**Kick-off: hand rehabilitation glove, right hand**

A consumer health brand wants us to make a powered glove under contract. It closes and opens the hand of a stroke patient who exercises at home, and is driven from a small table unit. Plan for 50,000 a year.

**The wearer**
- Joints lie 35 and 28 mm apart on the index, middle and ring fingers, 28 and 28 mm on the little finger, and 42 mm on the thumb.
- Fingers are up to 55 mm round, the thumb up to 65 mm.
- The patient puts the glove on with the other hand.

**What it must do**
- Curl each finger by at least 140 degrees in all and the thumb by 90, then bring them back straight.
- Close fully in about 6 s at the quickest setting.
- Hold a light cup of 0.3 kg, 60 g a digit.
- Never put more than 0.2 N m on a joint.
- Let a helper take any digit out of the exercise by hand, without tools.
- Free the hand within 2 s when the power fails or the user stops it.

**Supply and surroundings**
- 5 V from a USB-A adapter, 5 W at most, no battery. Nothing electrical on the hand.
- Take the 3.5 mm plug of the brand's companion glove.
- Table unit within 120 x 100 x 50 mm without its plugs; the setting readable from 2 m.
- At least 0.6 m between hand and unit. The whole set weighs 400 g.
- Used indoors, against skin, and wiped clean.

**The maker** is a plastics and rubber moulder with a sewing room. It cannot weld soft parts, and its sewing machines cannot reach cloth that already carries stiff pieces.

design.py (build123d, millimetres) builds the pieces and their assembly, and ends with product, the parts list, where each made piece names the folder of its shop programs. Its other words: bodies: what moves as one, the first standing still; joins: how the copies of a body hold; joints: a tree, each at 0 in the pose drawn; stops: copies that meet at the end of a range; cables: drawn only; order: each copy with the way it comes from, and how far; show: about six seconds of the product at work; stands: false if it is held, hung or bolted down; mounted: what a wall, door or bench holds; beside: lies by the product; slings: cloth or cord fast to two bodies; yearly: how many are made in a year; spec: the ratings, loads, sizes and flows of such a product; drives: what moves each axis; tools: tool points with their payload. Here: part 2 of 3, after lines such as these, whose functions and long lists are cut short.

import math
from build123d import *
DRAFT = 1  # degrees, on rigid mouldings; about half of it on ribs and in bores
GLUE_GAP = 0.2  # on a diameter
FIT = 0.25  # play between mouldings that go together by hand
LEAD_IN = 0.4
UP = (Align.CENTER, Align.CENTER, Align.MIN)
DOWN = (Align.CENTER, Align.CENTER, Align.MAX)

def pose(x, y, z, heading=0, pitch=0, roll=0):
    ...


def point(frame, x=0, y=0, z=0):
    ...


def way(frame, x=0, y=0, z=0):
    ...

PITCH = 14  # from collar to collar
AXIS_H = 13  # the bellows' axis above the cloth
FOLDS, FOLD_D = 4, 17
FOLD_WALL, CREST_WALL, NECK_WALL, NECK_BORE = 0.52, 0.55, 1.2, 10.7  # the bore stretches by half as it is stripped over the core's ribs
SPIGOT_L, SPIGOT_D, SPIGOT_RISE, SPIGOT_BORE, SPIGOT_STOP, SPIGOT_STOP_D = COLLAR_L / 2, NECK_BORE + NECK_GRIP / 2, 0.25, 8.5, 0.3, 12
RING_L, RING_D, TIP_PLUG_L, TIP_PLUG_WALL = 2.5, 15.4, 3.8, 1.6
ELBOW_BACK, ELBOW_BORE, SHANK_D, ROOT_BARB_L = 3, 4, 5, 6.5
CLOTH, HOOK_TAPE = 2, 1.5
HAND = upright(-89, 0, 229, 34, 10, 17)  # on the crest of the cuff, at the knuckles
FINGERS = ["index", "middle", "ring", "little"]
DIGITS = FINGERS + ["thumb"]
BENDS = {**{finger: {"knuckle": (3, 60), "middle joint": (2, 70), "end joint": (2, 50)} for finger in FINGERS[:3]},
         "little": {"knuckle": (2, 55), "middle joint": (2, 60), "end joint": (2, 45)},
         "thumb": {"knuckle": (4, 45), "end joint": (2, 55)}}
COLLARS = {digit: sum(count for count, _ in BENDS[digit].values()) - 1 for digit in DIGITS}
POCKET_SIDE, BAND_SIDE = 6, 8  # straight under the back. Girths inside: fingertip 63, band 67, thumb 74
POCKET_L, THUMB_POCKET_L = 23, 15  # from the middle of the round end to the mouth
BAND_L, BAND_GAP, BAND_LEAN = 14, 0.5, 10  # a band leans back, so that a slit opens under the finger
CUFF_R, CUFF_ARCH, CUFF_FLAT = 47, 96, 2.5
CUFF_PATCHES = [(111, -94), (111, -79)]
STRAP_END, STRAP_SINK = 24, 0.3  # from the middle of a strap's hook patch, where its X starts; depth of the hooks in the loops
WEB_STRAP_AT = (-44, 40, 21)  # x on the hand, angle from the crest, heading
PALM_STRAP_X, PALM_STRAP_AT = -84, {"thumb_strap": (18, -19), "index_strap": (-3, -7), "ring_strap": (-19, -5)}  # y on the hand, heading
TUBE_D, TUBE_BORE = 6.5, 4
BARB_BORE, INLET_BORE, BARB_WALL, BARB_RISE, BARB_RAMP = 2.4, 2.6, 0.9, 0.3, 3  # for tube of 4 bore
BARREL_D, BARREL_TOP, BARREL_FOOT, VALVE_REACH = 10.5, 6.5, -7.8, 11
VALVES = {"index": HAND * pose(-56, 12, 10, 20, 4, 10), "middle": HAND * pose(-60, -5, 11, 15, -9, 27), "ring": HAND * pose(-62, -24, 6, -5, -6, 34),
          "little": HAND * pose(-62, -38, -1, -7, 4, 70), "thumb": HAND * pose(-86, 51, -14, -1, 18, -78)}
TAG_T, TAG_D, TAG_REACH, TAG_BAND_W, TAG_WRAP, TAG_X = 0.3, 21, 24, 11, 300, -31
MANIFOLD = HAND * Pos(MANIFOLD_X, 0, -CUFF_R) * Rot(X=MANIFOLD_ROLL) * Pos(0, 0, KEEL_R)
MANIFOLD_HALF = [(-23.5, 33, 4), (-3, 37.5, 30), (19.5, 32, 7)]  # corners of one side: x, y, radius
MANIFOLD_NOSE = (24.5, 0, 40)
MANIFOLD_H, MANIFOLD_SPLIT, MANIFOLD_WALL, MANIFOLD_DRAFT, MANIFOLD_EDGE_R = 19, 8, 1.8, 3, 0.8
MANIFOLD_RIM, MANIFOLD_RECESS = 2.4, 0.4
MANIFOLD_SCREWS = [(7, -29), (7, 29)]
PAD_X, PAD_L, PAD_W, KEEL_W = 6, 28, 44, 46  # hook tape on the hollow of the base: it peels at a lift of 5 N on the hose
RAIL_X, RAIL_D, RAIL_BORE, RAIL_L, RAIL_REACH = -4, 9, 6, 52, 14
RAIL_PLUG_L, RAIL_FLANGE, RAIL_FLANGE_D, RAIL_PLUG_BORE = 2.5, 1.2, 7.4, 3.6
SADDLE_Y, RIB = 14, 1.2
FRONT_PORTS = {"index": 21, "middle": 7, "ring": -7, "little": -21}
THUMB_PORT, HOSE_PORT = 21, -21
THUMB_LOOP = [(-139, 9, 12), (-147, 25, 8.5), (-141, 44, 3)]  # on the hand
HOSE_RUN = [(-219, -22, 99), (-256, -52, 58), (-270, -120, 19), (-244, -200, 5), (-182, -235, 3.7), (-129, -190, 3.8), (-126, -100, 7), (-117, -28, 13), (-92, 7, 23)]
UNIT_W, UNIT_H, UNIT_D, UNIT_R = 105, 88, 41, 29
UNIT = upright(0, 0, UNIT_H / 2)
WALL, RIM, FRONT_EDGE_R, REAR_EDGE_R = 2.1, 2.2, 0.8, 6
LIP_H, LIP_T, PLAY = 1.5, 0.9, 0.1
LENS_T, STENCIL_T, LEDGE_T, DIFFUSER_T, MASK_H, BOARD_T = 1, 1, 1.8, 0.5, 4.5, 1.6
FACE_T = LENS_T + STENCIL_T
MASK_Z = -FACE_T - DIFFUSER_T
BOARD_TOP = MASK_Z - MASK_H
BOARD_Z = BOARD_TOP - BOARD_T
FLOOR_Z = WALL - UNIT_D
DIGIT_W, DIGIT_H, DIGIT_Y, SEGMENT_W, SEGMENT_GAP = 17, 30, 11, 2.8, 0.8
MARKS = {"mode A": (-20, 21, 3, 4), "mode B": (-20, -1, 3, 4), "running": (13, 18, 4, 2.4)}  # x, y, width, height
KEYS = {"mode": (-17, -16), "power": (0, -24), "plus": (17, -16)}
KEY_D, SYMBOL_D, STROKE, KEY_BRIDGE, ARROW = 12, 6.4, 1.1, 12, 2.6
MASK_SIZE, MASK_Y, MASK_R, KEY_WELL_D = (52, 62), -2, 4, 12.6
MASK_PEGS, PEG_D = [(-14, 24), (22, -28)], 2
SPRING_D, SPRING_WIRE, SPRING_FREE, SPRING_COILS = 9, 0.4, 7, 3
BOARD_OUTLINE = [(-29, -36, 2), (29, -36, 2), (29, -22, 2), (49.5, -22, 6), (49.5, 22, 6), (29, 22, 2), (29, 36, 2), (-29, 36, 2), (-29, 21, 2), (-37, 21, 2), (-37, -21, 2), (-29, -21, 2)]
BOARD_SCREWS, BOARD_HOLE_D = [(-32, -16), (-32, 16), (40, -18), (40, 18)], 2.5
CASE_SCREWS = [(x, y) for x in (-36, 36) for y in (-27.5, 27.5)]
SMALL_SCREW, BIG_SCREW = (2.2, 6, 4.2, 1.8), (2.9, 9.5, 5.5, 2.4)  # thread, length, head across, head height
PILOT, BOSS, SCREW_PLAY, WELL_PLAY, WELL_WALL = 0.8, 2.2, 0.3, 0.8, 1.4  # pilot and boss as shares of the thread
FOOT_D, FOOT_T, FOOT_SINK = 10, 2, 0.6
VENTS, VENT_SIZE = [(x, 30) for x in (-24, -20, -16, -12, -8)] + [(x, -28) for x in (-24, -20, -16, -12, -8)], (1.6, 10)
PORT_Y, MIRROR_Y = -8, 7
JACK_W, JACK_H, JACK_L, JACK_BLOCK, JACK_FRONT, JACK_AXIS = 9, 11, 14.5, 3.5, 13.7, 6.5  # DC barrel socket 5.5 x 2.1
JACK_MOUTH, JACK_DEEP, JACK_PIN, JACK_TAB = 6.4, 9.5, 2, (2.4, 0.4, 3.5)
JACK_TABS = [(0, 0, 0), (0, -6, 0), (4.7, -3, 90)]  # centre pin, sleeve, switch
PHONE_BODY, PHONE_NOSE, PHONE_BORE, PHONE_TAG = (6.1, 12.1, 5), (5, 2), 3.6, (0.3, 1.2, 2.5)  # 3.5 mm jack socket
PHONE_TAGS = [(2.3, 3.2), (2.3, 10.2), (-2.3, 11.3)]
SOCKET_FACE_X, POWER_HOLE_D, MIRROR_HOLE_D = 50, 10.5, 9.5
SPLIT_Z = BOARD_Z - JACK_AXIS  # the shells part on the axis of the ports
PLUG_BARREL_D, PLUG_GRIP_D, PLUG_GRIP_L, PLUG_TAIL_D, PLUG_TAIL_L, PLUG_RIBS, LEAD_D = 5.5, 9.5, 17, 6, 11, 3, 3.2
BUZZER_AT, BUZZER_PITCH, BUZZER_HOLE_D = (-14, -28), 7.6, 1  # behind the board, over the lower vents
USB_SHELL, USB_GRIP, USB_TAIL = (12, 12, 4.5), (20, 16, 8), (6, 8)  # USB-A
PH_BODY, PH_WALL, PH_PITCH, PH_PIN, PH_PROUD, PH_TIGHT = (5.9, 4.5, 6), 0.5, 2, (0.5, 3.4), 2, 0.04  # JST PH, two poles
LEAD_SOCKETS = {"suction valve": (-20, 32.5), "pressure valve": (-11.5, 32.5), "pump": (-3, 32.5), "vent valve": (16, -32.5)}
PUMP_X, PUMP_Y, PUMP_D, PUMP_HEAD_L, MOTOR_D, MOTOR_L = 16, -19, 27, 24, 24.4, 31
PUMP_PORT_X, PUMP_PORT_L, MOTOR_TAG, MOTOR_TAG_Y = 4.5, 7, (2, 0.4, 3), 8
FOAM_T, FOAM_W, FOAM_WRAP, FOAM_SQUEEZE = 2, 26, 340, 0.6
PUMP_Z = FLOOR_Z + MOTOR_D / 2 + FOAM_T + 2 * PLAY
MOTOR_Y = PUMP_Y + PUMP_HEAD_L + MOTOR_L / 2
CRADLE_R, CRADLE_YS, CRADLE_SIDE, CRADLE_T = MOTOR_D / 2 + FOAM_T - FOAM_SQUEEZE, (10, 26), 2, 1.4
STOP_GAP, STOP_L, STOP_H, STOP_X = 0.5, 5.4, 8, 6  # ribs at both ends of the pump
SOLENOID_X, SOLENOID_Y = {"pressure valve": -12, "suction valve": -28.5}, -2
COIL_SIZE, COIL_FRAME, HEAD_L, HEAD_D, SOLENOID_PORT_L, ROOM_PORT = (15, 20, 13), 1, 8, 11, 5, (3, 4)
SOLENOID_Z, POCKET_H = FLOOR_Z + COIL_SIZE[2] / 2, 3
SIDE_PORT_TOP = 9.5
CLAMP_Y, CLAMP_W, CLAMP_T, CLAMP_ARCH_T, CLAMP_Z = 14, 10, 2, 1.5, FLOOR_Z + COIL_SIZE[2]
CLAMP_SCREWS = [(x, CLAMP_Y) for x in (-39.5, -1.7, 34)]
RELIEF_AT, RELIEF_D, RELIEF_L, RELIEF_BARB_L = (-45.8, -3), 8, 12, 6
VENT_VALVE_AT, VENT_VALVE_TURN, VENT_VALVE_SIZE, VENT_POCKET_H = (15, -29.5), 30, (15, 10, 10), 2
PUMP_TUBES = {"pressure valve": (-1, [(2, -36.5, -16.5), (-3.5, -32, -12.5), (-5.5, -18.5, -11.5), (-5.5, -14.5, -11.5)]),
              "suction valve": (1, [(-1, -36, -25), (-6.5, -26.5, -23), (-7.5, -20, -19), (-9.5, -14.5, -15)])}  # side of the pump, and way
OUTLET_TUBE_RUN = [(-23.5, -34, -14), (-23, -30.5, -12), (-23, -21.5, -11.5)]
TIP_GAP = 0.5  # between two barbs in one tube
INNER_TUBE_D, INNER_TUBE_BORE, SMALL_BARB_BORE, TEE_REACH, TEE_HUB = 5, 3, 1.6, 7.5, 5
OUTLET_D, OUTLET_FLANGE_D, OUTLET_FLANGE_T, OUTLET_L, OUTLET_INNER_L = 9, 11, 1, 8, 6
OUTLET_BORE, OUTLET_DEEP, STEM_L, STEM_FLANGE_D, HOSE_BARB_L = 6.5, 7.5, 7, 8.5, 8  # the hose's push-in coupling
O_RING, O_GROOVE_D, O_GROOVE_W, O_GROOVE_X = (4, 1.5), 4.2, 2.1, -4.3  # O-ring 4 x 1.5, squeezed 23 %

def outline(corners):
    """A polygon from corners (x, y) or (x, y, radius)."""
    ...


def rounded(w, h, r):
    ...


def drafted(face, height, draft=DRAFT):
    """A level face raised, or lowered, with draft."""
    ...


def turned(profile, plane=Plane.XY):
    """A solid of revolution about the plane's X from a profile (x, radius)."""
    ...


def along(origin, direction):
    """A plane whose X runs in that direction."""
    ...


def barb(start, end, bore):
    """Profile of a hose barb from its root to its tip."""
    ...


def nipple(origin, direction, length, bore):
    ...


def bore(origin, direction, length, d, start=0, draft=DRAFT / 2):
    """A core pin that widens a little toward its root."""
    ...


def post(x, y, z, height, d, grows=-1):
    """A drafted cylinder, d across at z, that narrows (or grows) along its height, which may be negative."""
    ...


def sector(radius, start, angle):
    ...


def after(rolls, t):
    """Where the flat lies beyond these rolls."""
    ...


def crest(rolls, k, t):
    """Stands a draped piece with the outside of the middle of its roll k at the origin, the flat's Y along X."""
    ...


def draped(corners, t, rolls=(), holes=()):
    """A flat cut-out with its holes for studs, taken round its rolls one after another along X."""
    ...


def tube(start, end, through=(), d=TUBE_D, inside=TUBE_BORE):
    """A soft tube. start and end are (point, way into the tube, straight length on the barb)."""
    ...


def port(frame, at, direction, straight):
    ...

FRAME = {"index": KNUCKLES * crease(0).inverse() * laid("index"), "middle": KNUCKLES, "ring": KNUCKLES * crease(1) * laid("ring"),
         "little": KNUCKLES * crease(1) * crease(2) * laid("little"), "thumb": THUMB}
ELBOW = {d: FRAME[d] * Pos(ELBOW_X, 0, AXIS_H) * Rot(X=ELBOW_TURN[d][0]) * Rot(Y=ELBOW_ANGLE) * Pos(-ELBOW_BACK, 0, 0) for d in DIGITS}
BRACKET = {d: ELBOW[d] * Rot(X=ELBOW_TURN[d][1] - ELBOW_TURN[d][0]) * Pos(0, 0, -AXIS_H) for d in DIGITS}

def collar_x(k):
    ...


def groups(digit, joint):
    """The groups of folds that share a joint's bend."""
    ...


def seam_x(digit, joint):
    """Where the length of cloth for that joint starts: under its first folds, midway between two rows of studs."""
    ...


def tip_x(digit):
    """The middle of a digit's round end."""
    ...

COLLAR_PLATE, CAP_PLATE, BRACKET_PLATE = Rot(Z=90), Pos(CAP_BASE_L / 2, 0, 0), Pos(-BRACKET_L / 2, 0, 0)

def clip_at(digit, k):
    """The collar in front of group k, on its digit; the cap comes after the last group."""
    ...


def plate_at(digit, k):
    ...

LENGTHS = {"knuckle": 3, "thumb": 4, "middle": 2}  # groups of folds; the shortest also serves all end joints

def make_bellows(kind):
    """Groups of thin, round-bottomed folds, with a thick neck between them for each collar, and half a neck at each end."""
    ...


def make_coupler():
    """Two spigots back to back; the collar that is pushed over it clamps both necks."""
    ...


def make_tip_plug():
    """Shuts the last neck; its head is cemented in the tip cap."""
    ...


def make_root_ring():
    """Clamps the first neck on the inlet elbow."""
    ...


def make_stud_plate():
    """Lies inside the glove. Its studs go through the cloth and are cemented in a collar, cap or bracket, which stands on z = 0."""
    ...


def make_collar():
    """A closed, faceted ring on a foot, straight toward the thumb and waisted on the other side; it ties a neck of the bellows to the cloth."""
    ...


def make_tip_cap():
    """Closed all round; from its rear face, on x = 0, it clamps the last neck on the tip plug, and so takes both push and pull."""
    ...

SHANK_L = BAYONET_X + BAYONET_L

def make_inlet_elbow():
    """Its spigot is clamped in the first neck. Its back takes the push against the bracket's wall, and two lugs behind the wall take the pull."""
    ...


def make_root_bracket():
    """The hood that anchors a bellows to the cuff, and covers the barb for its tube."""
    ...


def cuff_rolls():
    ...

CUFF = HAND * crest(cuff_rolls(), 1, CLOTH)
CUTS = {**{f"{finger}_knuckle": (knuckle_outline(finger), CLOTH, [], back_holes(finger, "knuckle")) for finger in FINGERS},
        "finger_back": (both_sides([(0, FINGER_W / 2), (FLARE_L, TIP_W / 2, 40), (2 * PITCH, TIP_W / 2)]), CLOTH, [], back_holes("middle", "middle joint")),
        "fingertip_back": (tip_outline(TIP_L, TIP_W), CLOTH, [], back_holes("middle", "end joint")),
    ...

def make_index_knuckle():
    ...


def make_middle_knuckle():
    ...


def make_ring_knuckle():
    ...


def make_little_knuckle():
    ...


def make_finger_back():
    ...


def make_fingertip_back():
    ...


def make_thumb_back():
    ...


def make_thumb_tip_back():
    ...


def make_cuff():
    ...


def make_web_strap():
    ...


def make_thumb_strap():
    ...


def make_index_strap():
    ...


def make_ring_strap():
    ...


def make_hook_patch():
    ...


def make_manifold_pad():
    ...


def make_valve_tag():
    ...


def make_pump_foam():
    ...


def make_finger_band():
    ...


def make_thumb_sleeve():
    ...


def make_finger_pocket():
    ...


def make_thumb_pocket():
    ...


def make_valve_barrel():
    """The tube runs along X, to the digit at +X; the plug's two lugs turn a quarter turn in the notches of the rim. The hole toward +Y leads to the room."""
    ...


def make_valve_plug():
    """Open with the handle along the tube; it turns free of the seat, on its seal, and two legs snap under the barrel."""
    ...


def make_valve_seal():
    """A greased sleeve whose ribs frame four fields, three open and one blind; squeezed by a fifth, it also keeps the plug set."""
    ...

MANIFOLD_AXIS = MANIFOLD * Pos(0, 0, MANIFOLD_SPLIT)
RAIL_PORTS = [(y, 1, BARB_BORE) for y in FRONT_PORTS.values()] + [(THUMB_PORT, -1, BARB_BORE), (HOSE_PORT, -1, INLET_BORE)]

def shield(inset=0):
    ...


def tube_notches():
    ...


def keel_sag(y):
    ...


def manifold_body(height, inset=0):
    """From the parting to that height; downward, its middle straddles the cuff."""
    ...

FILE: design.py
def manifold_half(height):
    """A shallow tray from the parting, with saddles for the distributor and half of each tube's hole."""
    side = math.copysign(1, height)
    deep = abs(height) - MANIFOLD_WALL / 2 + (keel_sag(SADDLE_Y) if side < 0 else 0)
    with BuildPart() as half:
        add(manifold_body(height))
        add(manifold_body(height, MANIFOLD_WALL), mode=Mode.SUBTRACT)
        with BuildSketch(Plane.XY.offset(side * deep)) as saddles:
            with Locations((RAIL_X, SADDLE_Y), (RAIL_X, -SADDLE_Y)):
                Rectangle(RAIL_D + 5, RIB + 0.2)
        add([drafted(face, -side * (deep - 0.5), DRAFT * 0.6) for face in saddles.sketch.faces()])
        add(turned([(0, 0), (0, (RAIL_D + FIT) / 2), (RAIL_L, (RAIL_D + FIT) / 2), (RAIL_L, 0)], along((RAIL_X, -RAIL_L / 2, 0), (0, 1, 0))), mode=Mode.SUBTRACT)
        add(tube_notches(), mode=Mode.SUBTRACT)
    return half.part


def screw_well(x, y, z_head, z_mouth, z_boss, screw):
    """The post, and the hollow in it, through which a screw reaches a boss in the other half."""
    d = screw[2] + WELL_PLAY
    return (post(x, y, z_boss, z_mouth - z_boss + 1, d + 2 * WELL_WALL, grows=1),
            [post(x, y, z_head, z_mouth - z_head, d, grows=1), post(x, y, z_head, z_boss - z_head, screw[0] + SCREW_PLAY, grows=1)])


def pilot_hole(x, y, z, depth, screw):
    r, length = PILOT * screw[0] / 2, abs(depth)
    flare = length / 2 * math.tan(math.radians(0.7 * DRAFT))
    return turned([(0, 0), (0, r + LEAD_IN), (LEAD_IN, r + flare), (length, r - flare), (length, 0)], along((x, y, z), (0, 0, depth)))


MANIFOLD_BOSS_Z = -2  # the cover's bosses reach into the base, and meet its screw posts


def make_manifold_cover():
    top = MANIFOLD_H - MANIFOLD_SPLIT
    with BuildPart() as cover:
        add(manifold_half(top))
        extrude(Pos(0, 0, top) * shield(MANIFOLD_RIM), -MANIFOLD_RECESS, mode=Mode.SUBTRACT)
        for x, y in MANIFOLD_SCREWS:
            add(post(x, y, MANIFOLD_BOSS_Z, top - 1 - MANIFOLD_BOSS_Z, BOSS * SMALL_SCREW[0], grows=1))
            add(pilot_hole(x, y, MANIFOLD_BOSS_Z, top - MANIFOLD_WALL - MANIFOLD_BOSS_Z, SMALL_SCREW), mode=Mode.SUBTRACT)
    return cover.part


def make_manifold_base():
    with BuildPart() as base:
        add(manifold_half(-MANIFOLD_SPLIT))
        for x, y in MANIFOLD_SCREWS:
            well, hollow = screw_well(x, y, MANIFOLD_BOSS_Z - WELL_WALL, -MANIFOLD_SPLIT, MANIFOLD_BOSS_Z, SMALL_SCREW)
            add(well)
            add(hollow, mode=Mode.SUBTRACT)
    return base.part


def make_distributor():
    """A rail along Y with one inlet and five outlets."""
    with BuildPart() as rail:
        with BuildSketch(Plane.XZ):
            Circle(RAIL_D / 2)
        extrude(amount=RAIL_L / 2, both=True)
        for y, side, d in RAIL_PORTS:
            add(nipple((0, y, 0), (side, 0, 0), RAIL_REACH, d))
        for y, side, d in RAIL_PORTS:
            add(bore((0, y, 0), (side, 0, 0), RAIL_REACH, d), mode=Mode.SUBTRACT)
        add([bore((0, 0, 0), (0, side, 0), RAIL_L / 2, RAIL_BORE) for side in (-1, 1)], mode=Mode.SUBTRACT)
    return rail.part


def make_distributor_plug():
    r = (RAIL_BORE - GLUE_GAP) / 2
    return turned([(-RAIL_FLANGE, 0), (-RAIL_FLANGE, RAIL_FLANGE_D / 2), (0, RAIL_FLANGE_D / 2), (0, r), (RAIL_PLUG_L - 0.3, r), (RAIL_PLUG_L, r - 0.3),
                   (RAIL_PLUG_L, RAIL_PLUG_BORE / 2), (0, RAIL_PLUG_BORE / 2), (0, 0)], along((0, 0, 0), (0, 0, 1)))


def rail_port(y, side):
    start = RAIL_D / 2 + 1
    wall = MANIFOLD_NOSE[0] - abs(y) / 7 if side > 0 else -MANIFOLD_HALF[0][0]
    return port(MANIFOLD_AXIS, (RAIL_X + side * start, y, 0), (side, 0, 0), wall - side * RAIL_X - start)


def valve_port(digit, side, straight=VALVE_REACH):
    start = BARREL_D / 2 + 0.2
    return port(VALVES[digit], (side * start, 0, 0), (side, 0, 0), straight - start)


def make_feed_tube(digit):
    if digit == "thumb":
        return tube(rail_port(THUMB_PORT, -1), valve_port(digit, -1, TAG_BAND_W / 2 - TAG_X), [point(HAND, *p) for p in THUMB_LOOP])
    return tube(rail_port(FRONT_PORTS[digit], 1), valve_port(digit, -1))


def make_finger_tube(digit):
    return tube(valve_port(digit, 1), port(BRACKET[digit], (-SHANK_L - PLAY, 0, AXIS_H), (-1, 0, 0), ROOT_BARB_L))


OUTLET = UNIT * Pos(-UNIT_W / 2, PORT_Y, SPLIT_Z) * Rot(Z=180)
HOSE_PLUG = OUTLET * Pos(OUTLET_FLANGE_T, 0, 0)


def make_hose():
    return tube(rail_port(HOSE_PORT, -1), port(HOSE_PLUG, (OUTLET_FLANGE_T + PLAY, 0, 0), (1, 0, 0), HOSE_BARB_L), HOSE_RUN)


# ================================================================ pump unit
def case_outline(inset, z):
    return Pos(0, 0, z) * outline(rounded(UNIT_W - 2 * inset, UNIT_H - 2 * inset, UNIT_R - inset))


def case_body(inset, z, edge_r):
    """From the parting to z, drafted, with a round edge there."""
    side = math.copysign(1, z - SPLIT_Z)
    with BuildPart() as body:
        add(drafted(case_outline(inset, SPLIT_Z), z - SPLIT_Z))
        fillet(body.faces().sort_by(Axis((0, 0, 0), (0, 0, side)))[-1].edges(), edge_r)
    return body.part


def case_band(outer, inner, height):
    outside, inside = case_outline(outer, SPLIT_Z), case_outline(inner, SPLIT_Z)
    with BuildPart() as band:
        extrude(outside, height)
        extrude(inside, height, mode=Mode.SUBTRACT)
    return band.part


def wall_notch(side, y, z, d, open_to):
    """A round hole in a side wall, open to the height open_to."""
    with BuildPart() as notch:
        with BuildSketch(Plane.YZ.offset(side * (UNIT_W / 2 - WALL))):
            with Locations((y, z)):
                Circle(d / 2)
            if open_to != z:
                flare = abs(open_to - z) * math.tan(math.radians(2 * DRAFT))
                add(outline([(y - d / 2, z), (y + d / 2, z), (y + d / 2 + flare, open_to), (y - d / 2 - flare, open_to)]))
        extrude(amount=WALL + 1, both=True)
    return notch.part


MIRROR_Z = BOARD_Z - PHONE_BODY[2] / 2


def front_notches():
    return [wall_notch(-1, PORT_Y, SPLIT_Z, OUTLET_D + FIT, SPLIT_Z), wall_notch(1, PORT_Y, SPLIT_Z, POWER_HOLE_D, SPLIT_Z), wall_notch(1, MIRROR_Y, MIRROR_Z, MIRROR_HOLE_D, SPLIT_Z - 1)]


def rear_notches():
    """They also take the lip away in front of each port."""
    ports = ((-1, PORT_Y, SPLIT_Z, OUTLET_D + FIT), (1, PORT_Y, SPLIT_Z, POWER_HOLE_D), (1, MIRROR_Y, MIRROR_Z, MIRROR_HOLE_D))
    return [wall_notch(side, y, z, d, z + 2 * LIP_H) for side, y, z, d in ports]


def mask_outline(z, more=0):
    return Pos(0, MASK_Y, z) * outline(rounded(MASK_SIZE[0] + 2 * more, MASK_SIZE[1] + 2 * more, MASK_R + more))


def make_front_shell():
    ledge = -FACE_T - LEDGE_T
    with BuildPart() as shell:
        add(case_body(0, 0, FRONT_EDGE_R))
        add([case_body(WALL, ledge, FRONT_EDGE_R), case_band(WALL - LIP_T - FIT, WALL + 1, LIP_H + FIT)], mode=Mode.SUBTRACT)
        extrude(case_outline(RIM, 0), -FACE_T, mode=Mode.SUBTRACT)
        extrude(mask_outline(0, FIT), ledge, mode=Mode.SUBTRACT)
        for x, y in BOARD_SCREWS:
            add(post(x, y, BOARD_TOP, ledge - BOARD_TOP, BOSS * SMALL_SCREW[0], grows=1))
            add(pilot_hole(x, y, BOARD_TOP, -BOARD_TOP, SMALL_SCREW), mode=Mode.SUBTRACT)
        for x, y in CASE_SCREWS:
            add(post(x, y, SPLIT_Z, ledge - SPLIT_Z, BOSS * BIG_SCREW[0], grows=1))
            add(pilot_hole(x, y, SPLIT_Z, ledge - SPLIT_Z, BIG_SCREW), mode=Mode.SUBTRACT)
        add(front_notches(), mode=Mode.SUBTRACT)
    return shell.part


def motor_room(radius):
    return turned([(0, 0), (0, radius), (UNIT_H, radius), (UNIT_H, 0)], along((PUMP_X, -UNIT_H / 2, PUMP_Z), (0, 1, 0)))


def make_rear_shell():
    """Carries the pump in a cradle between end stops, and each solenoid valve in a ribbed pocket; the vents let the air in and out."""
    coil_w, coil_l, _ = COIL_SIZE
    coil_y = SOLENOID_Y + HEAD_L / 2 + coil_l / 2
    vent_l, vent_w, _ = VENT_VALVE_SIZE
    with BuildPart() as cradle:
        with BuildSketch(Plane.XY.offset(FLOOR_Z)):
            with Locations(*[(PUMP_X, y) for y in CRADLE_YS]):
                Rectangle(2 * (CRADLE_R + CRADLE_SIDE), CRADLE_T + 0.2)
        extrude(amount=CLAMP_Z - FLOOR_Z, taper=DRAFT * 0.6)
        add(motor_room(CRADLE_R), mode=Mode.SUBTRACT)
        with BuildSketch(Plane.XY.offset(FLOOR_Z)):
            reach = STOP_GAP + STOP_L / 2
            with Locations((PUMP_X - STOP_X, PUMP_Y - reach), (PUMP_X + STOP_X, MOTOR_Y + MOTOR_L / 2 + reach)):
                Rectangle(CRADLE_T, STOP_L)
        extrude(amount=STOP_H, taper=DRAFT * 0.6)
    with BuildPart() as shell:
        add(case_body(0, -UNIT_D, REAR_EDGE_R))
        add(case_body(WALL, FLOOR_Z, REAR_EDGE_R - WALL), mode=Mode.SUBTRACT)
        add([case_band(WALL - LIP_T, WALL, LIP_H), cradle.part])
        with BuildSketch(Plane.XY.offset(FLOOR_Z)):
            for x in SOLENOID_X.values():
                with Locations((x, coil_y + (coil_l + RIB) / 2 + PLAY)):
                    Rectangle(coil_w - 4, RIB)
            left, right = sorted(SOLENOID_X.values())
            sides = (left - (coil_w + RIB) / 2 - PLAY, right + (coil_w + RIB) / 2 + PLAY, (left + right) / 2)
            with Locations(*[(x, coil_y - 6.5) for x in sides]):
                Rectangle(RIB, coil_l - 11)
            with Locations(*[(x, coil_y - (coil_l + RIB) / 2 - PLAY) for x in sides]):
                Rectangle(4 * RIB, RIB)
        extrude(amount=POCKET_H)
        with BuildSketch(Plane.XY.offset(FLOOR_Z)):
            with Locations(pose(*VENT_VALVE_AT, 0, VENT_VALVE_TURN)):
                with Locations((0, -(vent_w + RIB) / 2 - PLAY)):
                    Rectangle(vent_l / 2, RIB)
                with GridLocations(vent_l + RIB + 2 * PLAY, 0, 2, 1):
                    Rectangle(RIB, vent_w - 4)
        extrude(amount=VENT_POCKET_H)
        for x, y in CLAMP_SCREWS:
            add(post(x, y, CLAMP_Z, FLOOR_Z - CLAMP_Z, BOSS * SMALL_SCREW[0], grows=1))
            add(pilot_hole(x, y, CLAMP_Z, FLOOR_Z - CLAMP_Z, SMALL_SCREW), mode=Mode.SUBTRACT)
        for x, y in CASE_SCREWS:
            well, hollow = screw_well(x, y, SPLIT_Z - WALL, -UNIT_D, SPLIT_Z, BIG_SCREW)
            add(well)
            add([*hollow, post(x, y, -UNIT_D, FOOT_SINK, FOOT_D + 4 * PLAY)], mode=Mode.SUBTRACT)
        with BuildSketch(Plane.XY.offset(FLOOR_Z)):
            with Locations(*VENTS):
                SlotOverall(*VENT_SIZE[::-1], rotation=90)
        extrude(amount=-WALL, mode=Mode.SUBTRACT)
        add(rear_notches(), mode=Mode.SUBTRACT)
    return shell.part


def clamp_plan():
    (left, y), (right, _) = CLAMP_SCREWS[0], CLAMP_SCREWS[-1]
    return Pos((left + right) / 2, y, CLAMP_Z) * outline(rounded(right - left + CLAMP_W - 2, CLAMP_W, 2))


def clamp_arch(radius):
    """What lies inside that radius of the motor, above the clamp's arms."""
    with BuildPart() as arch:
        add(motor_room(radius))
        add(drafted(clamp_plan(), 2 * radius), mode=Mode.INTERSECT)
    return arch.part


def make_pump_clamp():
    """Three screws draw it down: its arch squeezes the foam round the motor, and its long arm lies on both coils."""
    with BuildPart() as clamp:
        add([drafted(clamp_plan(), CLAMP_T), clamp_arch(CRADLE_R + CLAMP_ARCH_T)])
        add(motor_room(CRADLE_R), mode=Mode.SUBTRACT)
        with BuildSketch(Plane.XY.offset(CLAMP_Z)):
            with Locations(*CLAMP_SCREWS):
                Circle((SMALL_SCREW[0] + SCREW_PLAY) / 2)
        extrude(amount=CLAMP_T, mode=Mode.SUBTRACT)
    return clamp.part


def segments():
    """Each segment of the digit: its middle, its turn and its length."""
    w, h = DIGIT_W - SEGMENT_W, (DIGIT_H - SEGMENT_W) / 2
    spots = {"a": (0, h), "b": (w / 2, h / 2), "c": (w / 2, -h / 2), "d": (0, -h), "e": (-w / 2, -h / 2), "f": (-w / 2, h / 2), "g": (0, 0)}
    return {name: (x, DIGIT_Y + y, 90 * bool(x), h if x else w) for name, (x, y) in spots.items()}


def digit_windows():
    with BuildSketch() as windows:
        for x, y, turn, length in segments().values():
            tip, w = length / 2 - SEGMENT_GAP, SEGMENT_W / 2
            add(pose(x, y, 0, turn) * outline([(-tip, 0), (w - tip, -w), (tip - w, -w), (tip, 0), (tip - w, w), (w - tip, w)]))
        for x, y, w, h in MARKS.values():
            with Locations((x, y)):
                RectangleRounded(w, h, 0.6)
    return windows.sketch


def key_windows():
    """A ring round each key, and its sign."""
    with BuildSketch() as windows:
        for name, at in KEYS.items():
            arcs = [(KEY_D, start + KEY_BRIDGE / 2, 180 - KEY_BRIDGE) for start in (0, 180)]
            arcs += {"mode": [(SYMBOL_D, 260, 260)], "power": [(SYMBOL_D, 148, 244)], "plus": []}[name]
            for d, start, angle in arcs:
                add(Pos(*at) * (Face(Wire.make_circle(d / 2), [Wire.make_circle(d / 2 - STROKE)]) & sector(d, start, angle)))
            if name == "mode":
                add(pose(*at, 0, 150) * Pos((SYMBOL_D - STROKE) / 2, 0, 0) * outline([(-ARROW / 2, 0), (ARROW / 2, 0), (-0.2, 0.7 * ARROW)]))
            with Locations(at):
                if name == "plus":
                    Rectangle(SYMBOL_D, STROKE)
                    Rectangle(STROKE, SYMBOL_D)
                if name == "power":
                    with Locations((0, SYMBOL_D / 4)):
                        Rectangle(STROKE, SYMBOL_D / 2 + 0.6)
    return windows.sketch


def make_lens():
    """One smoked, unbroken sheet; its tape seals the face all round."""
    return draped(*CUTS["lens"])


def make_face_stencil():
    with BuildPart() as stencil:
        extrude(case_outline(RIM + FIT, 0), -STENCIL_T)
        extrude(digit_windows().faces() + key_windows().faces(), STENCIL_T, dir=(0, 0, -1), mode=Mode.SUBTRACT)
    return stencil.part


def make_diffuser():
    """A plain opal film."""
    return draped(*CUTS["diffuser"])


def mask_wells():
    with BuildPart() as wells:
        for window in digit_windows().faces():
            extrude(Pos(0, 0, MASK_Z) * window, MASK_H, dir=(0, 0, -1), taper=DRAFT)
        add([post(x, y, MASK_Z, -MASK_H, KEY_WELL_D) for x, y in KEYS.values()])
    return wells.part


def make_light_mask():
    """A well for each lamp, so that none lights its neighbour; the keys' wells also hold the touch springs."""
    with BuildPart() as mask:
        extrude(mask_outline(MASK_Z), -RIB)
        with BuildSketch(Plane.XY.offset(MASK_Z - RIB)):
            with Locations((0, DIGIT_Y)):
                RectangleRounded(DIGIT_W + 2 * RIB, DIGIT_H + 2 * RIB, 2)
            for x, y, w, h in MARKS.values():
                with Locations((x, y)):
                    RectangleRounded(w + 2 * RIB + 0.4, h + 2 * RIB, 1.5)
            with Locations(*KEYS.values()):
                Circle(KEY_WELL_D / 2 + RIB)
            with Locations(*MASK_PEGS):
                Circle(PEG_D / 2 + 0.6)
            with Locations(*[(0, DIGIT_Y + side * (DIGIT_H - SEGMENT_W) / 4) for side in (-1, 1)]):
                RectangleRounded(DIGIT_W - 2 * SEGMENT_W - 2 * RIB, (DIGIT_H - 3 * SEGMENT_W) / 2 - 2 * RIB, 1, mode=Mode.SUBTRACT)
        extrude(amount=RIB - MASK_H)
        add(mask_wells(), mode=Mode.SUBTRACT)
        add([post(x, y, BOARD_TOP, -BOARD_T, PEG_D) for x, y in MASK_PEGS])
    return mask.part


def make_touch_spring():
    with BuildPart() as spring:
        Cylinder(SPRING_D / 2, MASK_H, align=UP)
        Cylinder(SPRING_D / 2 - SPRING_WIRE, MASK_H, align=UP, mode=Mode.SUBTRACT)
    return spring.part


# The sockets hang under the board.
JACK = Pos(SOCKET_FACE_X - JACK_FRONT, PORT_Y, 0) * Rot(Z=90) * Rot(Y=180)
PHONE = Pos(SOCKET_FACE_X - PHONE_NOSE[1], MIRROR_Y, 0) * Rot(Z=90) * Rot(Y=180)
HEADERS = {name: Pos(x, y, 0) * Rot(Y=180) for name, (x, y) in LEAD_SOCKETS.items()}
JACK_SLOT, PHONE_HOLE_D, PH_HOLE_D = (3, 1), 1.6, 0.75


def make_board():
    with BuildPart() as board:
        with BuildSketch():
            add(outline(BOARD_OUTLINE))
            for spots, d in ((BOARD_SCREWS, BOARD_HOLE_D), (MASK_PEGS, PEG_D + 2 * PLAY), ([point(PHONE, *tag) for tag in PHONE_TAGS], PHONE_HOLE_D),
                             ([point(header, side * PH_PITCH / 2) for header in HEADERS.values() for side in (-1, 1)], PH_HOLE_D),
                             ([(BUZZER_AT[0] + side * BUZZER_PITCH / 2, BUZZER_AT[1]) for side in (-1, 1)], BUZZER_HOLE_D)):
                with Locations(*spots):
                    Circle(d / 2, mode=Mode.SUBTRACT)
            for x, y, turn in JACK_TABS:
                with Locations(point(JACK, x, y)):
                    SlotOverall(*JACK_SLOT, rotation=90 + turn, mode=Mode.SUBTRACT)
        extrude(amount=BOARD_T)
    return board.part


def outlet_bores():
    r, mouth, floor = OUTLET_BORE / 2, OUTLET_FLANGE_T, OUTLET_FLANGE_T - OUTLET_DEEP
    return [turned([(floor, 0), (floor, r), (mouth - 1.5, r), (mouth, r + LEAD_IN), (mouth, 0)]), bore((0, 0, 0), (-1, 0, 0), OUTLET_L + OUTLET_INNER_L, SMALL_BARB_BORE, start=-floor)]


def make_air_outlet():
    """The socket for the hose plug; two flanges trap it between the shells."""
    r, flange, inner = OUTLET_D / 2, OUTLET_FLANGE_D / 2, -WALL - FIT
    with BuildPart() as outlet:
        add(turned([(-OUTLET_L, 0), (-OUTLET_L, r), (inner - OUTLET_FLANGE_T, r), (inner - OUTLET_FLANGE_T, flange), (inner, flange), (inner, r),
                    (0, r), (0, flange), (OUTLET_FLANGE_T, flange), (OUTLET_FLANGE_T, 0)]))
        add(nipple((-OUTLET_L, 0, 0), (-1, 0, 0), OUTLET_INNER_L, SMALL_BARB_BORE))
        add(outlet_bores(), mode=Mode.SUBTRACT)
    return outlet.part


def plug_bores():
    return [bore((0, 0, 0), (1, 0, 0), OUTLET_FLANGE_T + HOSE_BARB_L, BARB_BORE), bore((0, 0, 0), (-1, 0, 0), STEM_L, BARB_BORE)]

def make_hose_plug():
    """Stays on the hose. Its O-ring seals in the outlet and holds it with about 8 N, against 2.3 N of air; it pulls out by hand."""
    r, groove, end = (OUTLET_BORE - GLUE_GAP) / 2, O_GROOVE_D / 2, OUTLET_FLANGE_T + HOSE_BARB_L
    rear, front = O_GROOVE_X - O_GROOVE_W / 2, O_GROOVE_X + O_GROOVE_W / 2
    with BuildPart() as plug:
        add(turned([(-STEM_L, 0), (-STEM_L, r - LEAD_IN), (LEAD_IN - STEM_L, r), (rear, r), (rear, groove), (front, groove), (front, r), (0, r),
                    (0, STEM_FLANGE_D / 2), (OUTLET_FLANGE_T, STEM_FLANGE_D / 2), *barb(OUTLET_FLANGE_T, end, BARB_BORE), (end, 0)]))
        add(plug_bores(), mode=Mode.SUBTRACT)
    return plug.part


# ================================================================ bought parts
def make_screw(d, length, head_d, head_h):
    """A pan-head tapping screw."""
    with BuildPart() as screw:
        add(turned([(-length, 0), (-length, 0.1 * d), (0.8 * d - length, d / 2), (0, d / 2), (0, head_d / 2), (head_h, head_d / 2, head_h / 2), (head_h, 0)], along((0, 0, 0), (0, 0, 1))))
        with Locations((0, 0, head_h)):
            for turn in (0, 90):
                Box(0.55 * head_d, 0.2 * d, head_h / 2, rotation=(0, 0, turn), align=DOWN, mode=Mode.SUBTRACT)
    return screw.part


def make_foot():
    with BuildPart() as foot:
        Cone(FOOT_D / 2 - 0.8, FOOT_D / 2, FOOT_T, align=DOWN)
    return foot.part


def make_o_ring(inside, cord):
    with BuildPart() as ring:
        Torus((inside + cord) / 2, cord / 2)
    return ring.part


def make_pump_head():
    """Along Y from its port face: valve plate, diaphragm and drive housing."""
    r = PUMP_D / 2
    with BuildPart() as head:
        add(turned([(0, 0), (0, r, 1), (5, r), (5, r - 0.4), (7, r - 0.4), (7, r), (9, r), (9, r - 0.4), (11, r - 0.4), (11, r), (PUMP_HEAD_L, r, 1), (PUMP_HEAD_L, 0)], along((0, 0, 0), (0, 1, 0))))
        for side in (-1, 1):
            add(nipple((side * PUMP_PORT_X, 0, 0), (0, -1, 0), PUMP_PORT_L, SMALL_BARB_BORE))
            add(bore((side * PUMP_PORT_X, 0, 0), (0, -1, 0), PUMP_PORT_L, SMALL_BARB_BORE), mode=Mode.SUBTRACT)
        with BuildSketch(Plane.XZ):
            with PolarLocations(r - 3, 3, 90):
                Circle(1.8)
        extrude(amount=1.2)
    return head.part


def make_pump_motor():
    end = PUMP_HEAD_L + MOTOR_L
    with BuildPart() as motor:
        add(turned([(PUMP_HEAD_L, 0), (PUMP_HEAD_L, MOTOR_D / 2), (end, MOTOR_D / 2, 1), (end, 3.2), (end + 1.5, 3.2), (end + 1.5, 0)], along((0, 0, 0), (0, 1, 0))))
        with Locations(*[(0, end + MOTOR_TAG[2] / 2, side * MOTOR_TAG_Y) for side in (-1, 1)]):
            Box(MOTOR_TAG[0], MOTOR_TAG[2], MOTOR_TAG[1])
    return motor.part


def make_solenoid_head():
    """The side port, toward +Z, is the common one, and goes to the pump; the end port, toward -Y, is shut without current, and goes to the glove."""
    with BuildPart() as head:
        with BuildSketch(Plane.XZ):
            Circle(HEAD_D / 2)
        extrude(amount=HEAD_L / 2, both=True)
        for direction, length in (((0, -1, 0), HEAD_L / 2 + SOLENOID_PORT_L), ((0, 0, 1), SIDE_PORT_TOP)):
            add(nipple((0, 0, 0), direction, length, SMALL_BARB_BORE))
            add(bore((0, 0, 0), direction, length, SMALL_BARB_BORE, start=3), mode=Mode.SUBTRACT)
    return head.part


def make_solenoid_coil():
    """Steel frame, coil, and the third port, which leads to the room and is open without current."""
    w, length, h = COIL_SIZE
    with BuildPart() as coil:
        with Locations((0, (HEAD_L + length) / 2, 0)):
            Box(w, length, h)
            Box(w - 2 * COIL_FRAME, length - 2 * COIL_FRAME, h, mode=Mode.SUBTRACT)
            Cylinder(h / 2 - 0.5, length - 2 * COIL_FRAME, rotation=(90, 0, 0))
        with BuildSketch(Plane.XZ.offset(-HEAD_L / 2 - length)):
            Circle(ROOM_PORT[0] / 2)
            Circle(SMALL_BARB_BORE / 2, mode=Mode.SUBTRACT)
        extrude(amount=-ROOM_PORT[1])
    return coil.part


def make_vent_valve():
    """Frame, coil and a barb toward -X; without current its plunger stands off the seat, and the barb is open to the room."""
    length, w, h = VENT_VALVE_SIZE
    with BuildPart() as valve:
        Box(length, w, h)
        Box(length - 2 * COIL_FRAME, w, h - 2 * COIL_FRAME, mode=Mode.SUBTRACT)
        Cylinder(h / 2 - COIL_FRAME - 0.2, length, rotation=(0, 90, 0))
        add(nipple((-length / 2, 0, 0), (-1, 0, 0), SOLENOID_PORT_L, SMALL_BARB_BORE))
        add(bore((-length / 2, 0, 0), (-1, 0, 0), SOLENOID_PORT_L, SMALL_BARB_BORE), mode=Mode.SUBTRACT)
    return valve.part


def fitting(legs):
    with BuildPart() as part:
        Box(TEE_HUB, TEE_HUB, TEE_HUB)
        add([nipple((0, 0, 0), leg, TEE_REACH, SMALL_BARB_BORE) for leg in legs])
        add([bore((0, 0, 0), leg, TEE_REACH, SMALL_BARB_BORE) for leg in legs], mode=Mode.SUBTRACT)
    return part.part


def make_tee():
    return fitting([(0, 1, 0), (0, -1, 0), (-1, 0, 0)])


def make_cross():
    return fitting([(0, 1, 0), (0, -1, 0), (-1, 0, 0), (1, 0, 0)])


def make_relief_valve():
    """Its barb looks along Y; a sprung poppet inside blows off through the far end."""
    with BuildPart() as valve:
        add(turned([(0, 0), (0, RELIEF_D / 2, 0.8), (RELIEF_L, RELIEF_D / 2, 0.4), (RELIEF_L, 1), (RELIEF_L - 2, 1), (RELIEF_L - 2, 0)], along((0, 0, 0), (0, -1, 0))))
        add(nipple((0, 0, 0), (0, 1, 0), RELIEF_BARB_L, SMALL_BARB_BORE))
        add(bore((0, 0, 0), (0, 1, 0), RELIEF_BARB_L, SMALL_BARB_BORE), mode=Mode.SUBTRACT)
    return valve.part


PUMP = UNIT * Pos(PUMP_X, PUMP_Y, PUMP_Z)
SOLENOIDS = {name: UNIT * Pos(x, SOLENOID_Y, SOLENOID_Z) for name, x in SOLENOID_X.items()}
FITTING_Y = SOLENOID_Y - HEAD_L / 2 - SOLENOID_PORT_L - TIP_GAP - TEE_REACH
TEE, CROSS = (UNIT * Pos(x, FITTING_Y, SOLENOID_Z) for x in SOLENOID_X.values())  # one on the end port of each valve
RELIEF = UNIT * pose(*RELIEF_AT, SOLENOID_Z, 180)
VENT_VALVE = UNIT * pose(*VENT_VALVE_AT, FLOOR_Z + VENT_VALVE_SIZE[2] / 2, VENT_VALVE_TURN)
FITTING_FACE = TEE_HUB / 2 + PLAY
LINK_TUBE_L = SOLENOID_Y - HEAD_L / 2 - PLAY - FITTING_Y - FITTING_FACE
CROSS_TUBE_L = SOLENOID_X["pressure valve"] - SOLENOID_X["suction valve"] - 2 * FITTING_FACE


def inner_tube(start, end, through=()):
    return tube(start, end, [point(UNIT, *p) for p in through], INNER_TUBE_D, INNER_TUBE_BORE)


def leg(place, direction):
    return port(place, Vector(direction) * FITTING_FACE, direction, TEE_REACH - FITTING_FACE)


def make_pump_tube(valve):
    side, through = PUMP_TUBES[valve]
    return inner_tube(port(PUMP, (side * PUMP_PORT_X, -PLAY, 0), (0, -1, 0), PUMP_PORT_L),
                      port(SOLENOIDS[valve], (0, 0, HEAD_D / 2 + PLAY), (0, 0, 1), SIDE_PORT_TOP - HEAD_D / 2), through)


def make_relief_tube():
    return inner_tube(leg(CROSS, (-1, 0, 0)), port(RELIEF, (0, PLAY, 0), (0, 1, 0), RELIEF_BARB_L))


def make_vent_tube():
    return inner_tube(leg(TEE, (0, -1, 0)), port(VENT_VALVE, (-VENT_VALVE_SIZE[0] / 2 - PLAY, 0, 0), (-1, 0, 0), SOLENOID_PORT_L))


def make_outlet_tube():
    """From the cross it turns up to the board, runs back beside the buzzer, and turns out to the outlet."""
    return inner_tube(leg(CROSS, (0, -1, 0)), port(OUTLET, (-OUTLET_L - PLAY, 0, 0), (-1, 0, 0), OUTLET_INNER_L), OUTLET_TUBE_RUN)


def make_straight_tube(length):
    """It starts on the barb of a fitting whose middle is the origin, and runs down."""
    with BuildPart() as part:
        with BuildSketch(Plane.XY.offset(-FITTING_FACE)):
            Circle(INNER_TUBE_D / 2)
            Circle(INNER_TUBE_BORE / 2, mode=Mode.SUBTRACT)
        extrude(amount=-length)
    return part.part


def make_power_socket():
    back = JACK_L - JACK_FRONT
    mouth = Plane.XZ.offset(JACK_FRONT).shift_origin((0, -JACK_FRONT, JACK_AXIS))
    with BuildPart() as socket:
        with Locations((0, JACK_BLOCK / 2 - JACK_FRONT, 0)):
            Box(JACK_W, JACK_BLOCK, JACK_H, align=UP)
        with Locations((0, back - JACK_L / 2, 0)):
            Box(JACK_W, JACK_L, JACK_AXIS, align=UP)
        with BuildSketch(mouth):
            Circle(0.9 * (JACK_H - JACK_AXIS))
        extrude(amount=-JACK_L)
        with BuildSketch(mouth):
            Circle(JACK_MOUTH / 2)
            Circle(JACK_PIN / 2, mode=Mode.SUBTRACT)
        extrude(amount=-JACK_DEEP, mode=Mode.SUBTRACT)
        for x, y, turn in JACK_TABS:
            with Locations(pose(x, y, 0, turn)):
                Box(JACK_TAB[0], JACK_TAB[1] + 0.1, JACK_TAB[2], align=DOWN)
    return socket.part


def make_mirror_socket():
    nose = Plane.XZ.shift_origin((0, 0, PHONE_BODY[2] / 2))
    with BuildPart() as socket:
        Box(*PHONE_BODY, align=(Align.CENTER, Align.MIN, Align.MIN))
        with BuildSketch(nose):
            Circle(PHONE_NOSE[0] / 2)
        extrude(amount=PHONE_NOSE[1])
        with BuildSketch(nose):
            Circle(PHONE_BORE / 2)
        extrude(amount=PHONE_BODY[1], both=True, mode=Mode.SUBTRACT)
        with Locations(*PHONE_TAGS):
            Box(*PHONE_TAG, align=DOWN)
    return socket.part


def lead_plug_body(tight=0):
    w, d, h = PH_BODY
    with BuildPart() as body:
        with Locations((0, 0, 1)):
            Box(w - 2 * PH_WALL + tight, d - 2 * PH_WALL + tight, h - 1, align=UP)
        with Locations((0, (d - PH_WALL) / 2, 2)):
            Box(1.4, PH_WALL, h - 2, align=UP)  # key
    return body.part


def make_lead_socket():
    with BuildPart() as socket:
        Box(*PH_BODY, align=UP)
        add(lead_plug_body(), mode=Mode.SUBTRACT)
        with GridLocations(PH_PITCH, 0, 2, 1):
            Box(PH_PIN[0], PH_PIN[0], PH_PIN[1], align=DOWN)
    return socket.part


def make_lead_plug():
    with BuildPart() as plug:
        add(lead_plug_body(PH_TIGHT))
        with Locations((0, 0, PH_BODY[2])):
            Box(*PH_BODY[:2], PH_PROUD, align=UP)
    return plug.part


def make_power_plug():
    """A barrel plug 5.5 x 2.1 along X, with a ribbed tail."""
    r, step, end = PLUG_GRIP_D / 2, PLUG_TAIL_L / (PLUG_RIBS + 1), PLUG_GRIP_L + PLUG_TAIL_L
    with BuildPart() as plug:
        add(turned([(-JACK_DEEP, JACK_PIN / 2), (-JACK_DEEP, PLUG_BARREL_D / 2), (0, PLUG_BARREL_D / 2), (0, r), (PLUG_GRIP_L, r), (end, PLUG_TAIL_D / 2), (end, 0), (0, 0), (0, JACK_PIN / 2)]))
        for x in (PLUG_GRIP_L + k * step for k in range(PLUG_RIBS)):
            add(turned([(x, PLUG_TAIL_D / 2 - 0.5), (x, r + 1), (x + 1, r + 1), (x + 1, PLUG_TAIL_D / 2 - 0.5)]), mode=Mode.SUBTRACT)
    return plug.part


def make_usb_plug():
    """Along X from the end of its tail."""
    with BuildPart() as plug:
        with Locations((USB_TAIL[1] + USB_GRIP[0] / 2, 0, 0)):
            Box(*USB_GRIP)
        fillet(plug.edges(), 2)
        add(turned([(0, 0), (0, LEAD_D / 2 + 0.4), (USB_TAIL[1], USB_TAIL[0] / 2), (USB_TAIL[1] + 1, 0)]))
        with Locations((USB_TAIL[1] + USB_GRIP[0] + USB_SHELL[0] / 2, 0, 0)):
            Box(*USB_SHELL)
            with Locations((1.5, 0, 1)):
                Box(USB_SHELL[0] - 3, USB_SHELL[1] - 0.6, 1.9, mode=Mode.SUBTRACT)
    return plug.part


# ================================================================ places
def under(digit, x, side=POCKET_SIDE):
    """A pocket's or a band's place under the back of a digit, pad down."""
    return FRAME[digit] * Pos(x, 0, -CLOTH - side) * Rot(X=180)


def back_place(digit, x=0):
    return FRAME[digit] * Pos(x, 0, -CLOTH)


BOARD = UNIT * Pos(0, 0, BOARD_Z)
POWER_PLUG = UNIT * Pos(SOCKET_FACE_X, PORT_Y, SPLIT_Z)
USB_PLUG = pose(152, -200, USB_GRIP[2] / 2, -70)
TAG = VALVES["thumb"] * Pos(TAG_X, 0, 0) * Rot(Y=-90) * Rot(X=-90) * Pos(0, 0, TUBE_D / 2)
FLAP = CUFF * after(cuff_rolls(), CLOTH)  # the outer end of the cuff, under the wrist
PALM_Z = point(HAND.inverse() * FLAP, 0, 0, CLOTH + HOOK_TAPE - STRAP_SINK).Z
STRAP = {"web_strap": HAND * Pos(WEB_STRAP_AT[0], 0, -CUFF_R) * Rot(X=-WEB_STRAP_AT[1]) * pose(0, 0, CUFF_R + HOOK_TAPE - STRAP_SINK, WEB_STRAP_AT[2]),
         **{name: HAND * pose(PALM_STRAP_X, y, PALM_Z, -heading, 0, 180) for name, (y, heading) in PALM_STRAP_AT.items()}}
PATCHES = [place * Pos(0, 0, -HOOK_TAPE) for place in (*(FLAP * Pos(*at) for at in CUFF_PATCHES), *STRAP.values())]
SECTIONS = {kind: [(d, joint) for d in DIGITS for joint, (count, _) in BENDS[d].items() if count == length] for kind, length in LENGTHS.items()}
BELLOWS = {kind: [FRAME[d] * Pos(groups(d, joint)[0] * PITCH, 0, AXIS_H) for d, joint in spots] for kind, spots in SECTIONS.items()}
RINGS = [(d, k) for d in DIGITS for k in range(COLLARS[d])]
CLIPS = [(d, k) for d in DIGITS for k in range(COLLARS[d] + 1)]  # collars and caps
COUPLED = [(d, groups(d, joint)[-1]) for d in DIGITS for joint in list(BENDS[d])[:-1]]

if __name__ == "__main__":
    knuckle_bellows, thumb_bellows, middle_bellows = make_bellows("knuckle"), make_bellows("thumb"), make_bellows("middle")
    collar, tip_cap, elbow, bracket = make_collar(), make_tip_cap(), make_inlet_elbow(), make_root_bracket()
    coupler, tip_plug, root_ring, stud_plate = make_coupler(), make_tip_plug(), make_root_ring(), make_stud_plate()
    finger_back, fingertip_back, finger_band, finger_pocket = make_finger_back(), make_fingertip_back(), make_finger_band(), make_finger_pocket()
    hook_patch, barrel, valve_plug, seal, rail_plug = make_hook_patch(), make_valve_barrel(), make_valve_plug(), make_valve_seal(), make_distributor_plug()
    small_screw, big_screw, foot, spring = make_screw(*SMALL_SCREW), make_screw(*BIG_SCREW), make_foot(), make_touch_spring()
    solenoid_head, solenoid_coil, lead_socket, lead_plug = make_solenoid_head(), make_solenoid_coil(), make_lead_socket(), make_lead_plug()
    link_tube = make_straight_tube(LINK_TUBE_L)
    assembly = Compound(children=[
        CUFF * make_cuff(),  # Cuff-1
        back_place("index") * make_index_knuckle(),  # Index knuckle-1
        back_place("middle") * make_middle_knuckle(),  # Middle knuckle-1
        back_place("ring") * make_ring_knuckle(),  # Ring knuckle-1
        back_place("little") * make_little_knuckle(),  # Little knuckle-1
        *[back_place(f, seam_x(f, "middle joint")) * finger_back for f in FINGERS],  # Finger back
        *[back_place(f, seam_x(f, "end joint")) * fingertip_back for f in FINGERS],  # Fingertip back
        *[under(f, tip_x(f) - POCKET_L - BAND_GAP, BAND_SIDE) * finger_band for f in FINGERS],  # Finger band
        *[under(f, tip_x(f)) * finger_pocket for f in FINGERS],  # Finger pocket
        back_place("thumb") * make_thumb_back(),  # Thumb back-1
        back_place("thumb", seam_x("thumb", "end joint")) * make_thumb_tip_back(),  # Thumb tip back-1
        under("thumb", tip_x("thumb") - THUMB_POCKET_L - BAND_GAP) * make_thumb_sleeve(),  # Thumb sleeve-1
        under("thumb", tip_x("thumb")) * make_thumb_pocket(),  # Thumb pocket-1
        STRAP["web_strap"] * make_web_strap(),  # Web strap-1
        STRAP["thumb_strap"] * make_thumb_strap(),  # Thumb strap-1
        STRAP["index_strap"] * make_index_strap(),  # Index strap-1
        STRAP["ring_strap"] * make_ring_strap(),  # Ring strap-1
        *[place * hook_patch for place in PATCHES],  # Hook patch
        *[place * knuckle_bellows for place in BELLOWS["knuckle"]],  # Bellows length at knuckle
        *[place * thumb_bellows for place in BELLOWS["thumb"]],  # Bellows length at thumb
        *[place * middle_bellows for place in BELLOWS["middle"]],  # Bellows length at middle
        *[FRAME[d] * Pos(collar_x(k), 0, AXIS_H) * coupler for d, k in COUPLED],  # Coupler
        *[FRAME[d] * Pos(collar_x(COLLARS[d]), 0, AXIS_H) * tip_plug for d in DIGITS],  # Tip plug
        *[FRAME[d] * Pos(collar_x(-1) + SPIGOT_STOP + RING_L / 2, 0, AXIS_H) * root_ring for d in DIGITS],  # Root ring
        *[FRAME[d] * clip_at(d, k) * collar for d, k in RINGS],  # Collar
        *[FRAME[d] * clip_at(d, COLLARS[d]) * tip_cap for d in DIGITS],  # Tip cap
        *[ELBOW[d] * elbow for d in DIGITS],  # Inlet elbow
        *[BRACKET[d] * bracket for d in DIGITS],  # Root bracket
        *[FRAME[d] * plate_at(d, k) * stud_plate for d, k in CLIPS],  # Stud plate
        *[BRACKET[d] * BRACKET_PLATE * stud_plate for d in DIGITS],  # Stud plate
        *[VALVES[d] * barrel for d in DIGITS],  # Valve barrel
        *[VALVES[d] * valve_plug for d in DIGITS],  # Valve plug
        *[VALVES[d] * seal for d in DIGITS],  # Valve seal
        MANIFOLD * Pos(PAD_X, 0, 0) * crest(CUTS["manifold_pad"][2], 0, HOOK_TAPE) * make_manifold_pad(),  # Manifold pad-1
        MANIFOLD_AXIS * make_manifold_base(),  # Manifold base-1
        MANIFOLD_AXIS * make_manifold_cover(),  # Manifold cover-1
        MANIFOLD_AXIS * Pos(RAIL_X, 0, 0) * make_distributor(),  # Distributor-1
        *[MANIFOLD_AXIS * Pos(RAIL_X, side * RAIL_L / 2, 0) * Rot(X=side * 90) * rail_plug for side in (-1, 1)],  # Distributor plug
        *[MANIFOLD_AXIS * Pos(x, y, MANIFOLD_BOSS_Z - WELL_WALL) * Rot(X=180) * small_screw for x, y in MANIFOLD_SCREWS],  # Small screw
        make_feed_tube("index"),  # Index feed tube-1
        make_feed_tube("middle"),  # Middle feed tube-1
        make_feed_tube("ring"),  # Ring feed tube-1
        make_feed_tube("little"),  # Little feed tube-1
        make_feed_tube("thumb"),  # Thumb feed tube-1
        make_finger_tube("index"),  # Index tube-1
        make_finger_tube("middle"),  # Middle tube-1
        make_finger_tube("ring"),  # Ring tube-1
        make_finger_tube("little"),  # Little tube-1
        make_finger_tube("thumb"),  # Thumb tube-1
        TAG * make_valve_tag(),  # Valve tag-1
        make_hose(),  # Hose-1
        HOSE_PLUG * make_hose_plug(),  # Hose plug-1
        HOSE_PLUG * Pos(O_GROOVE_X, 0, 0) * Rot(Y=90) * make_o_ring(*O_RING),  # O-ring-1
        UNIT * make_rear_shell(),  # Rear shell-1
        UNIT * make_front_shell(),  # Front shell-1
        UNIT * Pos(0, 0, -LENS_T) * make_lens(),  # Lens-1
        UNIT * Pos(0, 0, -LENS_T) * make_face_stencil(),  # Face stencil-1
        UNIT * Pos(0, MASK_Y, MASK_Z) * make_diffuser(),  # Diffuser-1
        UNIT * make_light_mask(),  # Light mask-1
        BOARD * make_board(),  # Board-1
        *[UNIT * Pos(x, y, BOARD_TOP) * spring for x, y in KEYS.values()],  # Touch spring
        BOARD * JACK * make_power_socket(),  # Power socket-1
        BOARD * PHONE * make_mirror_socket(),  # Mirror socket-1
        *[BOARD * header * lead_socket for header in HEADERS.values()],  # Lead socket
        *[BOARD * header * lead_plug for header in HEADERS.values()],  # Lead plug
        *[BOARD * Pos(x, y, 0) * Rot(X=180) * small_screw for x, y in BOARD_SCREWS],  # Small screw
        PUMP * make_pump_head(),  # Pump head-1
        PUMP * make_pump_motor(),  # Pump motor-1
        UNIT * Pos(PUMP_X, MOTOR_Y, PUMP_Z - MOTOR_D / 2 - FOAM_T) * Rot(Z=90) * Rot(X=180) * crest(CUTS["pump_foam"][2], 0, FOAM_T) * make_pump_foam(),  # Pump foam-1
        *[place * solenoid_head for place in SOLENOIDS.values()],  # Solenoid head
        *[place * solenoid_coil for place in SOLENOIDS.values()],  # Solenoid coil
        VENT_VALVE * make_vent_valve(),  # Vent valve-1
        UNIT * make_pump_clamp(),  # Pump clamp-1
        *[UNIT * Pos(x, y, CLAMP_Z + CLAMP_T) * small_screw for x, y in CLAMP_SCREWS],  # Small screw
        TEE * make_tee(),  # Tee-1
        CROSS * make_cross(),  # Cross-1
        RELIEF * make_relief_valve(),  # Relief valve-1
        make_relief_tube(),  # Relief tube-1
        OUTLET * make_air_outlet(),  # Air outlet-1
        make_pump_tube("pressure valve"),  # Pressure tube-1
        make_pump_tube("suction valve"),  # Suction tube-1
        *[place * Rot(X=90) * link_tube for place in (TEE, CROSS)],  # Link tube
        TEE * Rot(Y=90) * make_straight_tube(CROSS_TUBE_L),  # Cross tube-1
        make_vent_tube(),  # Vent tube-1
        make_outlet_tube(),  # Outlet tube-1
        *[UNIT * Pos(x, y, SPLIT_Z - WALL) * Rot(X=180) * big_screw for x, y in CASE_SCREWS],  # Case screw
        *[UNIT * Pos(x, y, FOOT_SINK - UNIT_D) * foot for x, y in CASE_SCREWS],  # Foot
        POWER_PLUG * make_power_plug(),  # Power plug-1
        USB_PLUG * make_usb_plug(),  # USB plug-1
    ])


# ================================================================ product
def xyz(v):
    return [round(c, 3) for c in v]


def copies(name, count):
    return [f"{name}-{k + 1}" for k in range(count)]


def of(name, digit):
    return f"{name}-{DIGITS.index(digit) + 1}"


def section(digit, joint):
    return next(f"Bellows length at {kind}-{spots.index((digit, joint)) + 1}" for kind, spots in SECTIONS.items() if (digit, joint) in spots)


def ring(digit, k):
    """The collar in front of group k; the cap comes after the last."""
    return of("Tip cap", digit) if k == COLLARS[digit] else f"Collar-{RINGS.index((digit, k)) + 1}"


def plate(digit, k=None):
    """The stud plate under that collar or cap, or else under the digit's bracket."""
    return f"Stud plate-{(len(CLIPS) + DIGITS.index(digit) if k is None else CLIPS.index((digit, k))) + 1}"


def spigot_in(digit, k):
    """What the neck in front of group k is pushed onto, where a length of bellows ends there."""
    return of("Inlet elbow", digit) if k < 0 else of("Tip plug", digit) if k == COLLARS[digit] else f"Coupler-{COUPLED.index((digit, k)) + 1}"


def backs(digit):
    return ["Thumb back-1", "Thumb tip back-1"] if digit == "thumb" else [f"{digit.title()} knuckle-1", of("Finger back", digit), of("Fingertip back", digit)]


def linings(digit):
    return ["Thumb sleeve-1", "Thumb pocket-1"] if digit == "thumb" else [of("Finger band", digit), of("Finger pocket", digit)]


def put(names, frame=None, direction=(0, 0, 1), travel=30):
    step = {"put": [names] if isinstance(names, str) else names}
    return {**step, "from": xyz(way(frame, *direction)), "travel": travel} if frame else step


def made(folder, material, finish, **more):
    return {"folder": folder, "material": material, "finish": finish, **more}


def bought(name, material, finish, **more):
    return {"bought": name, "material": material, "finish": finish, **more}


# The relief valve opens at 70 kPa, which push on the folds' mean diameter with 10.5 N, or 0.15 N m about the cloth. No more than two groups
# of folds are counted on at a joint: over 70 degrees each opens 8.6 mm against its own spring, and 0.075 N m are left for the finger.
# Under that pressure the silicone is then stretched by 40 % beside the axis and 60 % on top; off the hand the folds stop by themselves
PUMP_BAR, RELIEF_BAR, STROKE_SECONDS, FOLD_SPRING, SHARED_BY, LEVER = 0.8, 0.7, 6, 0.6, 2, AXIS_H + CLOTH / 2
BELLOWS_PUSH = RELIEF_BAR / 10 * math.pi / 4 * ((FOLD_D + NECK_BORE) / 2) ** 2
ORANGE, BLACK, THREAD, SEAM_THREAD = "#ff9a1c fabric", "#1c1c1e plastic", "#d9700c plastic", "#ff9a1c plastic"
